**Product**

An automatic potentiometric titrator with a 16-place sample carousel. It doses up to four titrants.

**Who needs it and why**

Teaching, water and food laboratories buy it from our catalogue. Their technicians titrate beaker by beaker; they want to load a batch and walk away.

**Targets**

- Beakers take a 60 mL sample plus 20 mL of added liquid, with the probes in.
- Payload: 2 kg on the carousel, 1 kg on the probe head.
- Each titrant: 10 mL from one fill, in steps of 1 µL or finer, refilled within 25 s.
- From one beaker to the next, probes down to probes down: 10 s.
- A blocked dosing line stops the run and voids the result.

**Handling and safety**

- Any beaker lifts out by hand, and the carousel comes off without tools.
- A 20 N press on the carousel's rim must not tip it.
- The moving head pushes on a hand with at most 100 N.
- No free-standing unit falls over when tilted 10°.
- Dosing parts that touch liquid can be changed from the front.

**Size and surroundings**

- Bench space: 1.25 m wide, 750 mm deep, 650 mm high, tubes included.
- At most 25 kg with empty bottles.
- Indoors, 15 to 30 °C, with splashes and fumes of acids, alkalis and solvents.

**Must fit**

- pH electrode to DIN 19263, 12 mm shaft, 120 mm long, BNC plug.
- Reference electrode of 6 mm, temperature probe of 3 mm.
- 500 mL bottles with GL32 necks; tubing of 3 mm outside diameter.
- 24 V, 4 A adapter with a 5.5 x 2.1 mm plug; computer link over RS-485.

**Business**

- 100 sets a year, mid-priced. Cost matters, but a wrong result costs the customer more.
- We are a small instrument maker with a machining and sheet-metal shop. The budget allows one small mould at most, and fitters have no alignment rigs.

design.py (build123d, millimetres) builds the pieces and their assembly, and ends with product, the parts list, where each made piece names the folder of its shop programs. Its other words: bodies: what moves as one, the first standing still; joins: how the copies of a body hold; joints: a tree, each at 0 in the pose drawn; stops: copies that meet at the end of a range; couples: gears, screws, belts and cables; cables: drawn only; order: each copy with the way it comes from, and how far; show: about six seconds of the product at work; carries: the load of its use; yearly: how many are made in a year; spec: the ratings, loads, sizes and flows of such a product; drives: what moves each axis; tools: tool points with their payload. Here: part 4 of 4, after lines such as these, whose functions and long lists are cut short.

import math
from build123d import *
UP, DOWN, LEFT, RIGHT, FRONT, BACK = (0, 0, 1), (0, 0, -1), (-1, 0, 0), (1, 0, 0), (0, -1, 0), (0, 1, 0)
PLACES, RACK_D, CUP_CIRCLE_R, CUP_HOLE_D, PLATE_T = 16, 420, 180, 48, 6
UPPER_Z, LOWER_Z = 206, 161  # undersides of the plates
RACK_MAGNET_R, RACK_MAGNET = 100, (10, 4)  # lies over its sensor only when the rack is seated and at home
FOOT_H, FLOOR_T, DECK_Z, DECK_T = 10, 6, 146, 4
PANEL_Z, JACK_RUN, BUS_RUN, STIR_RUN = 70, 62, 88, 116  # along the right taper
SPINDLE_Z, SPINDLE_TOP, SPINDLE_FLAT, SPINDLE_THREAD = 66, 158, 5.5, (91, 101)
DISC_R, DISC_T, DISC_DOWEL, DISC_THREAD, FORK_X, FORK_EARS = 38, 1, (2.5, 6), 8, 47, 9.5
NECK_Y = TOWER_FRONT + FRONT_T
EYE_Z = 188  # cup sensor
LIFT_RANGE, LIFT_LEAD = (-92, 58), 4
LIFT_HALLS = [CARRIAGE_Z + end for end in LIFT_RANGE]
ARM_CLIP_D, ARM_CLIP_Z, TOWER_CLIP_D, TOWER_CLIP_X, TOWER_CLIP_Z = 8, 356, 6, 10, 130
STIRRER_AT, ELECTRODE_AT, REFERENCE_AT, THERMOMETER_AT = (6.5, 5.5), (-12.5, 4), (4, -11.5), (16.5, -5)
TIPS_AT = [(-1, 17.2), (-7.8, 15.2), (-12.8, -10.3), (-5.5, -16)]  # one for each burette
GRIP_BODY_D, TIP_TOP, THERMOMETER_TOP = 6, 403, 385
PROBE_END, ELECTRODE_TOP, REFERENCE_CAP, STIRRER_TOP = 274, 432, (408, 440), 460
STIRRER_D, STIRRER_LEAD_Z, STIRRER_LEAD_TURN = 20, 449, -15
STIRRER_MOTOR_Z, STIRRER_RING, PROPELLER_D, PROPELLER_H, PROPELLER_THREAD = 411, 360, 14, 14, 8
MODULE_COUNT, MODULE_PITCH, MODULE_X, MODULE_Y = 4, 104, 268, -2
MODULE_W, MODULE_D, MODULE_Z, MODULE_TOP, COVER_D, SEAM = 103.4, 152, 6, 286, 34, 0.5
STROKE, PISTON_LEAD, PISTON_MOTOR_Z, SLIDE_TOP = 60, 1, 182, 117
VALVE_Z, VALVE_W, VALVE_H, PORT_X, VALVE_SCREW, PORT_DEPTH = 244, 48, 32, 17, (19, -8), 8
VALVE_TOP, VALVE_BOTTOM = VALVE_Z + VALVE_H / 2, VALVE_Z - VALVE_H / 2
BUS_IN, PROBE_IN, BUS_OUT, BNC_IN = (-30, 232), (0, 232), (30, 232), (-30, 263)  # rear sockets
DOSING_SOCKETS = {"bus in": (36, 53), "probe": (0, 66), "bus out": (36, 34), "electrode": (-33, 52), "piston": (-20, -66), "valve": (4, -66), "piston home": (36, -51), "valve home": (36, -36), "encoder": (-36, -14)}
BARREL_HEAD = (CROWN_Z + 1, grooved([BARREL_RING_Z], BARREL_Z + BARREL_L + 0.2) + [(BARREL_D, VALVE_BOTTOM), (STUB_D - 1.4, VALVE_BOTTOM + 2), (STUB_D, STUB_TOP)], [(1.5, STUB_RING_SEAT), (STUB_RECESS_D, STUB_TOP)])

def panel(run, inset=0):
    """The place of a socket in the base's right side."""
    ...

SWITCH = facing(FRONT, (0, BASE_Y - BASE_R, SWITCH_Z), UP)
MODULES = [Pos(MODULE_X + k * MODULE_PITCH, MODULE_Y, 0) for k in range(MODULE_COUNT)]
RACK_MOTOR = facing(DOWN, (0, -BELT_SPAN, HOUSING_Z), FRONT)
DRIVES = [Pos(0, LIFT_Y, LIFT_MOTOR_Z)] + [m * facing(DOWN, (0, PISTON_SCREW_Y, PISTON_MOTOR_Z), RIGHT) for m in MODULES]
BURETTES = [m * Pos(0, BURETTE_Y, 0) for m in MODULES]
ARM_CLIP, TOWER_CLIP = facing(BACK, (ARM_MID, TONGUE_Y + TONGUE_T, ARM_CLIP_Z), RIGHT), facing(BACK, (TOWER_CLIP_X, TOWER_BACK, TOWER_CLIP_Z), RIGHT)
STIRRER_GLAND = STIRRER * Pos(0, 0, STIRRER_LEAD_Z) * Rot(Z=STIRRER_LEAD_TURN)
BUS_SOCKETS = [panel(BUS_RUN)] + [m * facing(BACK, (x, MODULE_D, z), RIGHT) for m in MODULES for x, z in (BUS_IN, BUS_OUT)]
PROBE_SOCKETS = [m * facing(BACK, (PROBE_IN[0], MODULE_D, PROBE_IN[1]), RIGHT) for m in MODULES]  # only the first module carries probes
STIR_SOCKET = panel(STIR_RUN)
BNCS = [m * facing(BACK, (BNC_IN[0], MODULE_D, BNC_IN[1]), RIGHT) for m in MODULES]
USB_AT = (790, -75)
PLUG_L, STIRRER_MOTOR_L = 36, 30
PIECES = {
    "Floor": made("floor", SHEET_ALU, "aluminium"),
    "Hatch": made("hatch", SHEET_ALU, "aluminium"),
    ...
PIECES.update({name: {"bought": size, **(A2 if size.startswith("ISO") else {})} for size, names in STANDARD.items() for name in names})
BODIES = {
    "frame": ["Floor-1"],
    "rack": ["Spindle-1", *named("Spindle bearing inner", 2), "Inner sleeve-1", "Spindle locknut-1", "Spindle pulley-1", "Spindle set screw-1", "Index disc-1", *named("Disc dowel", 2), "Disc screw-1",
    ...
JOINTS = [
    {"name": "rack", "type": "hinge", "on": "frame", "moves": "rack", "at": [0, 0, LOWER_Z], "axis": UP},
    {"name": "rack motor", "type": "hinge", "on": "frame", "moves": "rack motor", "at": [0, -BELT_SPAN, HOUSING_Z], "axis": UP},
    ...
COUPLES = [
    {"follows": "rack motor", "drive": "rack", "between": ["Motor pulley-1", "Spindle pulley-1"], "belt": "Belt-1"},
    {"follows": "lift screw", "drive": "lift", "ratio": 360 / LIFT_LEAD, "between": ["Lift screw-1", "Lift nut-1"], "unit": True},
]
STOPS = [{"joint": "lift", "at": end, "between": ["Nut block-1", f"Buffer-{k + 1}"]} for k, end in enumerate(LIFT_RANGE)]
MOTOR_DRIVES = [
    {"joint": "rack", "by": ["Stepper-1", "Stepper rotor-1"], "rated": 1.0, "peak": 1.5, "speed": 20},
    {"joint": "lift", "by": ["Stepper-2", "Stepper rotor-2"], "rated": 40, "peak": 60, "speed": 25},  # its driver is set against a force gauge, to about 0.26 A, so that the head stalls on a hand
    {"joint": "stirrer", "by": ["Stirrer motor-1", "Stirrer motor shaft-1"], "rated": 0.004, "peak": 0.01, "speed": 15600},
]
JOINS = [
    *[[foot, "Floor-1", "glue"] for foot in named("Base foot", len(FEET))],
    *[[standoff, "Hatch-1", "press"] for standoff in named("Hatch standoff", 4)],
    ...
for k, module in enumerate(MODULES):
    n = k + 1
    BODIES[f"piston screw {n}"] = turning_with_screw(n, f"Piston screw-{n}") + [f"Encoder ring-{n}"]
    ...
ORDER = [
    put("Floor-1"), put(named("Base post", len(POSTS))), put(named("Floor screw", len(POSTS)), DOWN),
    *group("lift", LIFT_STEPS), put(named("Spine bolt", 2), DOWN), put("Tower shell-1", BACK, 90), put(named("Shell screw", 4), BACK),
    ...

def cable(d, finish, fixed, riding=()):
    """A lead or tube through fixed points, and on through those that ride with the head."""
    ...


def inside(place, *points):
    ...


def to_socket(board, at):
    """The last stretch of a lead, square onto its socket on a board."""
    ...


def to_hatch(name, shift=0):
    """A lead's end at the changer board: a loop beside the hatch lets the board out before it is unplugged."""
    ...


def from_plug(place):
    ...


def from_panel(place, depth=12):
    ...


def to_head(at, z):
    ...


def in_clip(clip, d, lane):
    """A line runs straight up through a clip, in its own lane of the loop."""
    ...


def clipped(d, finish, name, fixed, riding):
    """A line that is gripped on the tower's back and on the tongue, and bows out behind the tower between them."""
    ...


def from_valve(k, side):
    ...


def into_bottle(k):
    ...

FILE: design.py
# Supply: an outside 24 V, 4 A adapter feeds the jack; the rocker on the base's front is the stop: it cuts the supply, and with it every drive.
#   24 V bus: jack, switch, 4 A plug-in fuse on the changer board, then the four-core bus cable (24 V, 0 V, RS-485 A and B) from module to module.
#   5 V, 0.5 A: a step-down converter on each board, for its controller, transceiver and sensors.
#   Isolated 5 V, 10 mA, on each dosing board: a 1 W converter and a linear regulator, for the measuring input and its 4.096 V reference.
# Changer board: rack stepper (1.2 A) and lift stepper (about 0.26 A) each on a TMC2209; rod stirrer (0.1 A) on a transistor; index fork,
#   rack sensor, two lift Hall switches and cup sensor on inputs. Each has its own lead to the socket of its name.
# Dosing board: piston stepper (about 0.35 A at most, 0.5 W while it moves, half the current at rest) and valve stepper (1.2 A, on only while it turns)
#   each on a TMC2209; two Hall switches and the piston's two-channel encoder on inputs, each by its own lead; electrode coax to the guarded
#   buffer and the 24-bit converter; reference electrode and Pt1000 through the probe socket. The host's lead joins the bus at the last module.
# A piston needs 25 to 50 N to dose. After running in, each module's current is set against a pressure gauge so that it stalls at 100 N, or 5.7 bar.
# The controller compares each piston's steps with its encoder, 64 counts a turn and 2.8 uL a count, which works down to standstill. At a lag of
#   two counts it stops the run, voids the result, and draws the piston back to let the pressure off.
# A valve is centred between the two edges of each magnet's signal, and the rack on the slots of its index disc; an edge that comes late stops the run.
#   Only the lift turns fast enough for its driver to report a stall: it travels at 4 mm/s or more, between its two Hall switches.
# A piston moves only while its valve's switch sees a magnet, and the head goes down only after the rack sensor has seen the rack's magnet at home.
# After each fill the piston first rises 0.5 mm toward the bottle, which takes up the lash of nut and bearings.
# There are no brakes and no fan. Each driver has its own enable line: it stays off until the controller enables it, and drops out when the link is lost.
# Each burette draws from its own bottle and doses through its own tip. The last two tubes and the electrode's coax span freely from the modules.
# The first two tubes and the leads of reference and thermometer run along the bench and through both clips, the stirrer's lead through the arm's clip
TUBE, BLACK, GREY = "#8fdc7c plastic", "black rubber", "#e2dfe0 plastic"
BOW = [(22, 314, 167), (36, 352, 190), (44, 366, 218), (45, 268, 315)]  # it holds the slack for the lift's whole stroke
LANES = {"tube 1": ((-1.5, 0), -3, (-1.4, -2.1)), "tube 2": ((1.5, 0), 1, (-1.4, 2.1)), "reference": ((0, 2), 5, (1, 2.8)), "thermometer": ((0, -2), 5, (1, -2.8))}  # in the tower's clip, the bow and the arm's clip
STIRRER_LANE = (2, 0)
CABLES = [
    cable(3, TUBE, from_valve(2, -1) + [(438, 20, 335), (391, 24, 381), (317, 38, 407), (233, 62, 417)],
          [(80, 170, 404), (50, 192, 420), (28, 199, 444), (-4, 203, 476), (-23, 188, 491), (-34, 168, 470), (-27, 166, 444)] + to_head(TIPS_AT[2], TIP_TOP)),
    cable(3, TUBE, from_valve(3, -1) + [(538, 19, 335), (480, 24, 375), (382, 36, 401), (298, 55, 401), (200, 92, 393)],
          [(82, 128, 424), (48, 156, 459), (24, 168, 486), (1, 168, 494), (-16, 166, 482), (-24, 162, 462), (-19, 159, 440)] + to_head(TIPS_AT[3], TIP_TOP)),
    cable(3, TUBE, from_valve(2, 1) + [(540, 14, 318), (669, 6, 332), (830, -10, 347), (850, -6, 310), (792, 30, 245)] + into_bottle(2)),
    cable(3, TUBE, from_valve(3, 1) + [(635, 22, 312), (726, 10, 324), (850, -8, 298), (880, -12, 245), (785, -15, 236)] + into_bottle(3)),
    clipped(3, TUBE, "tube 1", from_valve(0, -1) + [(285, 32, 338), (340, 72, 350), (368, 140, 340), (372, 210, 305), (385, 285, 200), (350, 312, 60), (290, 324, 8), (250, 328, 3), (140, 334, 3), (95, 335, 4), (32, 324, 40)],
            [(48, 252, 397), (46, 242, 418), (39, 220, 434), (21, 207, 438), (5, 200, 429)] + to_head(TIPS_AT[0], TIP_TOP)),
    cable(3, TUBE, from_valve(0, 1) + [(302, 25, 347), (362, 80, 368), (415, 150, 355), (420, 215, 307), (376, 240, 250)] + into_bottle(0)),
    clipped(3, TUBE, "tube 2", from_valve(1, -1) + [(340, 28, 352), (383, 90, 382), (445, 170, 349), (462, 225, 292), (455, 288, 200), (400, 318, 60), (330, 330, 8), (285, 334, 3), (140, 340, 3), (100, 341, 4), (38, 328, 42)],
            [(47, 257, 399), (45, 246, 423), (38, 222, 441), (18, 210, 446), (-1, 201, 436)] + to_head(TIPS_AT[1], TIP_TOP)),
    cable(3, TUBE, from_valve(1, 1) + [(372, 34, 334), (431, 110, 335), (500, 200, 292), (470, 238, 245)] + into_bottle(1)),
    cable(2.5, BLACK, from_plug(BNCS[0]) + [(247, 213, 258), (270, 213, 252), (288, 198, 260), (276, 186, 280), (238, 185, 303), (180, 195, 317)], [(106, 196, 376), (58, 191, 433), (22, 189, 468), (0, 187, 477), (-11, 184.5, 462)] + to_head(ELECTRODE_AT, ELECTRODE_TOP)),
    cable(4, BLACK, from_plug(STIR_SOCKET) + [(128, 232, 62), (160, 262, 48), (166, 282, 84), (136, 266, 140)],
          [(82, 255, 262), (60, 255, 308)] + in_clip(ARM_CLIP, ARM_CLIP_D, STIRRER_LANE) + [(57, 261, 398), (73, 276, 413), (96, 280, 404), (122, 268, 396), (138, 236, 399), (138, 200, 418), (135, 170, 447), (112, 158, 469), (78, 162, 471)]
          + inside(STIRRER_GLAND, (32, 0, 0), (20, 0, 0), (5, 0, 0))),
    *[cable(1, core, [], inside(STIRRER_GLAND, (5, side, 0), (1.5, 2 * side, -2), (0, 4 * side, STIRRER_MOTOR_Z + STIRRER_MOTOR_L - STIRRER_LEAD_Z))) for side, core in ((-1, "red plastic"), (1, "black plastic"))],
    clipped(2, GREY, "reference", from_plug(PROBE_SOCKETS[0]) + [(266, 224, 210), (250, 262, 110), (200, 305, 22), (130, 324, 8), (70, 330, 20), (30, 323, 62)],
            [(50, 257, 420), (43, 238, 480), (22, 196, 503), (7, 172, 485)] + to_head(REFERENCE_AT, REFERENCE_CAP[1])),
    clipped(2, GREY, "thermometer", from_plug(PROBE_SOCKETS[0]) + [(270, 226, 208), (254, 260, 106), (200, 299, 20), (130, 317, 8), (70, 322, 18), (30, 315, 56)],
            [(53, 251, 420), (50, 236, 474), (54, 205, 489), (58, 183, 457), (36, 178, 424)] + to_head(THERMOMETER_AT, THERMOMETER_TOP)),
    cable(5, BLACK, from_plug(BUS_SOCKETS[0]) + [(150, 215, 100), (150, 228, 158), (168, 228, 188), (205, 232, 184), (234, 228, 212)] + from_plug(BUS_SOCKETS[1])[::-1]),
    *[cable(5, BLACK, from_plug(BUS_SOCKETS[2 * k + 2]) + inside(MODULES[k], (MODULE_PITCH / 2, MODULE_D + 70, BUS_OUT[1])) + from_plug(BUS_SOCKETS[2 * k + 3])[::-1]) for k in range(MODULE_COUNT - 1)],
    cable(4, BLACK, from_plug(BUS_SOCKETS[-1]) + [(625, 230, 190), (650, 200, 40), (658, 150, 6), (660, 115, 3), (650, 10, 2.5), (670, -55, 2), (730, -75, 3), (USB_AT[0] - 15, USB_AT[1], 4.5), (*USB_AT, 4.5)]),
    cable(2, "red plastic", from_panel(panel(JACK_RUN), 13) + [(85, 70, 68), (92, -40, 66), (60, -112, 62), (14, -120, 55)] + from_panel(SWITCH * Pos(3, 0, 0), 17)[::-1]),
    cable(2, "red plastic", from_panel(SWITCH * Pos(-3, 0, 0), 17) + [(14, -120, 44), (62, -116, 30), (100, -70, 20), (105, -20, 19), (102, 20, 19), (92, 44, 20)] + to_hatch("supply")),
    cable(2, "black plastic", from_panel(panel(JACK_RUN) * Pos(0, -2, 0), 13) + [(66, 85, 42)] + to_hatch("supply", 4)),
    cable(3, "grey plastic", from_panel(BUS_SOCKETS[0]) + [(48, 120, 58), (62, 70, 32)] + to_hatch("bus")),
    cable(2, "grey plastic", from_panel(STIR_SOCKET) + [(32, 145, 64), (54, 72, 36)] + to_hatch("stirrer")),
    cable(3, "grey plastic", inside(RACK_MOTOR, (0, -26, -35), (0, -36, -35)) + [(52, -95, 125), (20, -125, 105), (-55, -85, 90), (-68, 25, 70), (-72, 50, 56)] + to_hatch("rack")),
    cable(2, "grey plastic", [(FORK_X + 8, 0, SPINDLE_Z), (FORK_X + 16, 0, SPINDLE_Z), (66, 30, 60), (72, 46, 55)] + to_hatch("index")),
    cable(3, "grey plastic", inside(DRIVES[0], (0, -26, -35), (0, -32, -39)) + [(-4, 217, 90), (-30, 130, 45)] + to_hatch("lift")),
    cable(3, "grey plastic", [(0, RACK_MAGNET_R + 10, DECK_Z - 2.5), (0, RACK_MAGNET_R + 18, DECK_Z - 4), (-20, 120, 110), (-55, 80, 45)] + to_hatch("rack seat")),
    cable(2, "grey plastic", [(3, NECK_Y + 7, EYE_Z - 10), (8, NECK_Y + 7, 168), (24, NECK_Y + 9, 160), (25.5, NECK_Y + 15, DECK_Z), (25, NECK_Y + 14, 125), (16, 215, 90), (30, 120, 50)] + to_hatch("cup")),
    *[cable(2, "grey plastic", [(-21.5, y, z - 6), (-25, y, z - 16), (-25.5, y, z - 50), (-25.5, y, 125), (-20, y - 30, low), (x, 170, low - 25)] + to_hatch(name))
      for name, z, x, y, low in (("lift bottom", LIFT_HALLS[0], 10, 279, 75), ("lift top", LIFT_HALLS[1], -2, 285, 68))],
]
for k, module in enumerate(MODULES):
    leads = {  # those from the bulkhead hang in loops, so that the case draws back before they are unplugged
        "bus in": (3, [(-30, 140, 232), (-27, 130, 235), (-10, 124, 246), (18, 119, 240), (33, 116, 214)]),
        "probe": (3, [(0, 140, 232), (0, 127, 231), (0, 117, 220)]),
        "bus out": (3, [(30, 140, 232), (33, 128, 229), (43, 116, 212), (41, 114, 188)]),
        "electrode": (2, [(-30, 140, 263), (-32, 126, 260), (-42, 114, 235), (-38, 114, 208)]),
        "piston": (3, [(0, 95, 217), (0, 102, 214), (-6, 107, 180), (-12, 92, 100), (-16, 88, 45), (-20, 100, 20), (-20, 113, 38), (-20, 113, 62)]),
        "valve": (3, [(0, 107, 270), (4, 107, 276), (22, 107, 277), (34, 105, 245), (28, 102, 150), (16, 90, 90), (10, 88, 45), (4, 100, 20), (4, 113, 38), (4, 113, 62)]),
        "piston home": (2, [(37, 53, 97), (38, 65, 95), (38, 78, 60), (38, 94, 26), (37, 110, 48), (36, 114, 78)]),
        "valve home": (2, [(35, 53.5, 244), (42, 55, 242), (45, 66, 218), (44, 78, 130), (44, 80, 60), (44, 94, 24), (44, 108, 54), (40, 113, 92)]),
        "encoder": (2, [(-35, 69, 175.5), (-41, 71, 174.5), (-45, 78, 162), (-44, 80, 60), (-44, 94, 24), (-44, 108, 54), (-40, 113, 112)]),
    }
    CABLES += [cable(d, "grey plastic", inside(module, *points) + to_socket(k + 1, DOSING_SOCKETS[name])) for name, (d, points) in leads.items()]

VALVES, PISTONS = ([f"{name} {k + 1}" for k in range(MODULE_COUNT)] for name in ("valve", "piston"))

product = {
    "name": "Four-channel potentiometric titrator with 16-place carousel",
    "yearly": 100,
    "pieces": PIECES,
    "bodies": BODIES,
    "joins": JOINS,
    "joints": JOINTS,
    "stops": STOPS,
    "couples": COUPLES,
    "drives": MOTOR_DRIVES,
    "tools": [{"on": "Head-1", "at": [0, CUP_CIRCLE_R, PROBE_END], "payload_kg": 1}],
    "carries": [{"on": ["Lower rack plate-1"], "newtons": 20}, {"on": ["Head-1"], "newtons": 10}],
    "cables": CABLES,
    "order": ORDER,
    "show": [
        {"move": {"rack": 360 / PLACES, **dict.fromkeys(VALVES, 90)}, "seconds": 1.1},
        {"move": {"lift": LIFT_RANGE[0], **dict.fromkeys(PISTONS, -STROKE)}, "seconds": 1.5},
        {"move": {"stirrer": -720, **dict.fromkeys(VALVES, 0)}, "seconds": 0.5, "steady": True},
        {"move": {"stirrer": -2880, **dict.fromkeys(PISTONS, 0)}, "seconds": 1.5, "steady": True},
        {"move": {"lift": 0}, "seconds": 1},
        {"move": {"rack": 720 / PLACES}, "seconds": 1.1},
    ],
    "spec": {
        "grams": 21300,
        "volts": 24,
        "watts": 90,
        "loads": [{"in": "Barrel-1", "bar": 6}, {"on": "Upper rack plate-1", "newtons": 20, "way": DOWN, "at": [0, 3 - RACK_D / 2, UPPER_Z + PLATE_T]}],  # a piston stalled on a blocked tip; a finger on the rack's rim
        "flows": [{"of": "water", "bar": 2, "bore": 1.4, "in": BURETTES[0].position + (0, 0, BARREL_HEAD[0] + 2), "out": BURETTES[0].position + (side * PORT_X, 0, VALVE_TOP + 8),
                   "open": {"valve 1": open_at}, "shut": {"valve 1": 90 - open_at}} for side, open_at in ((-1, 0), (1, 90))],
    },
}
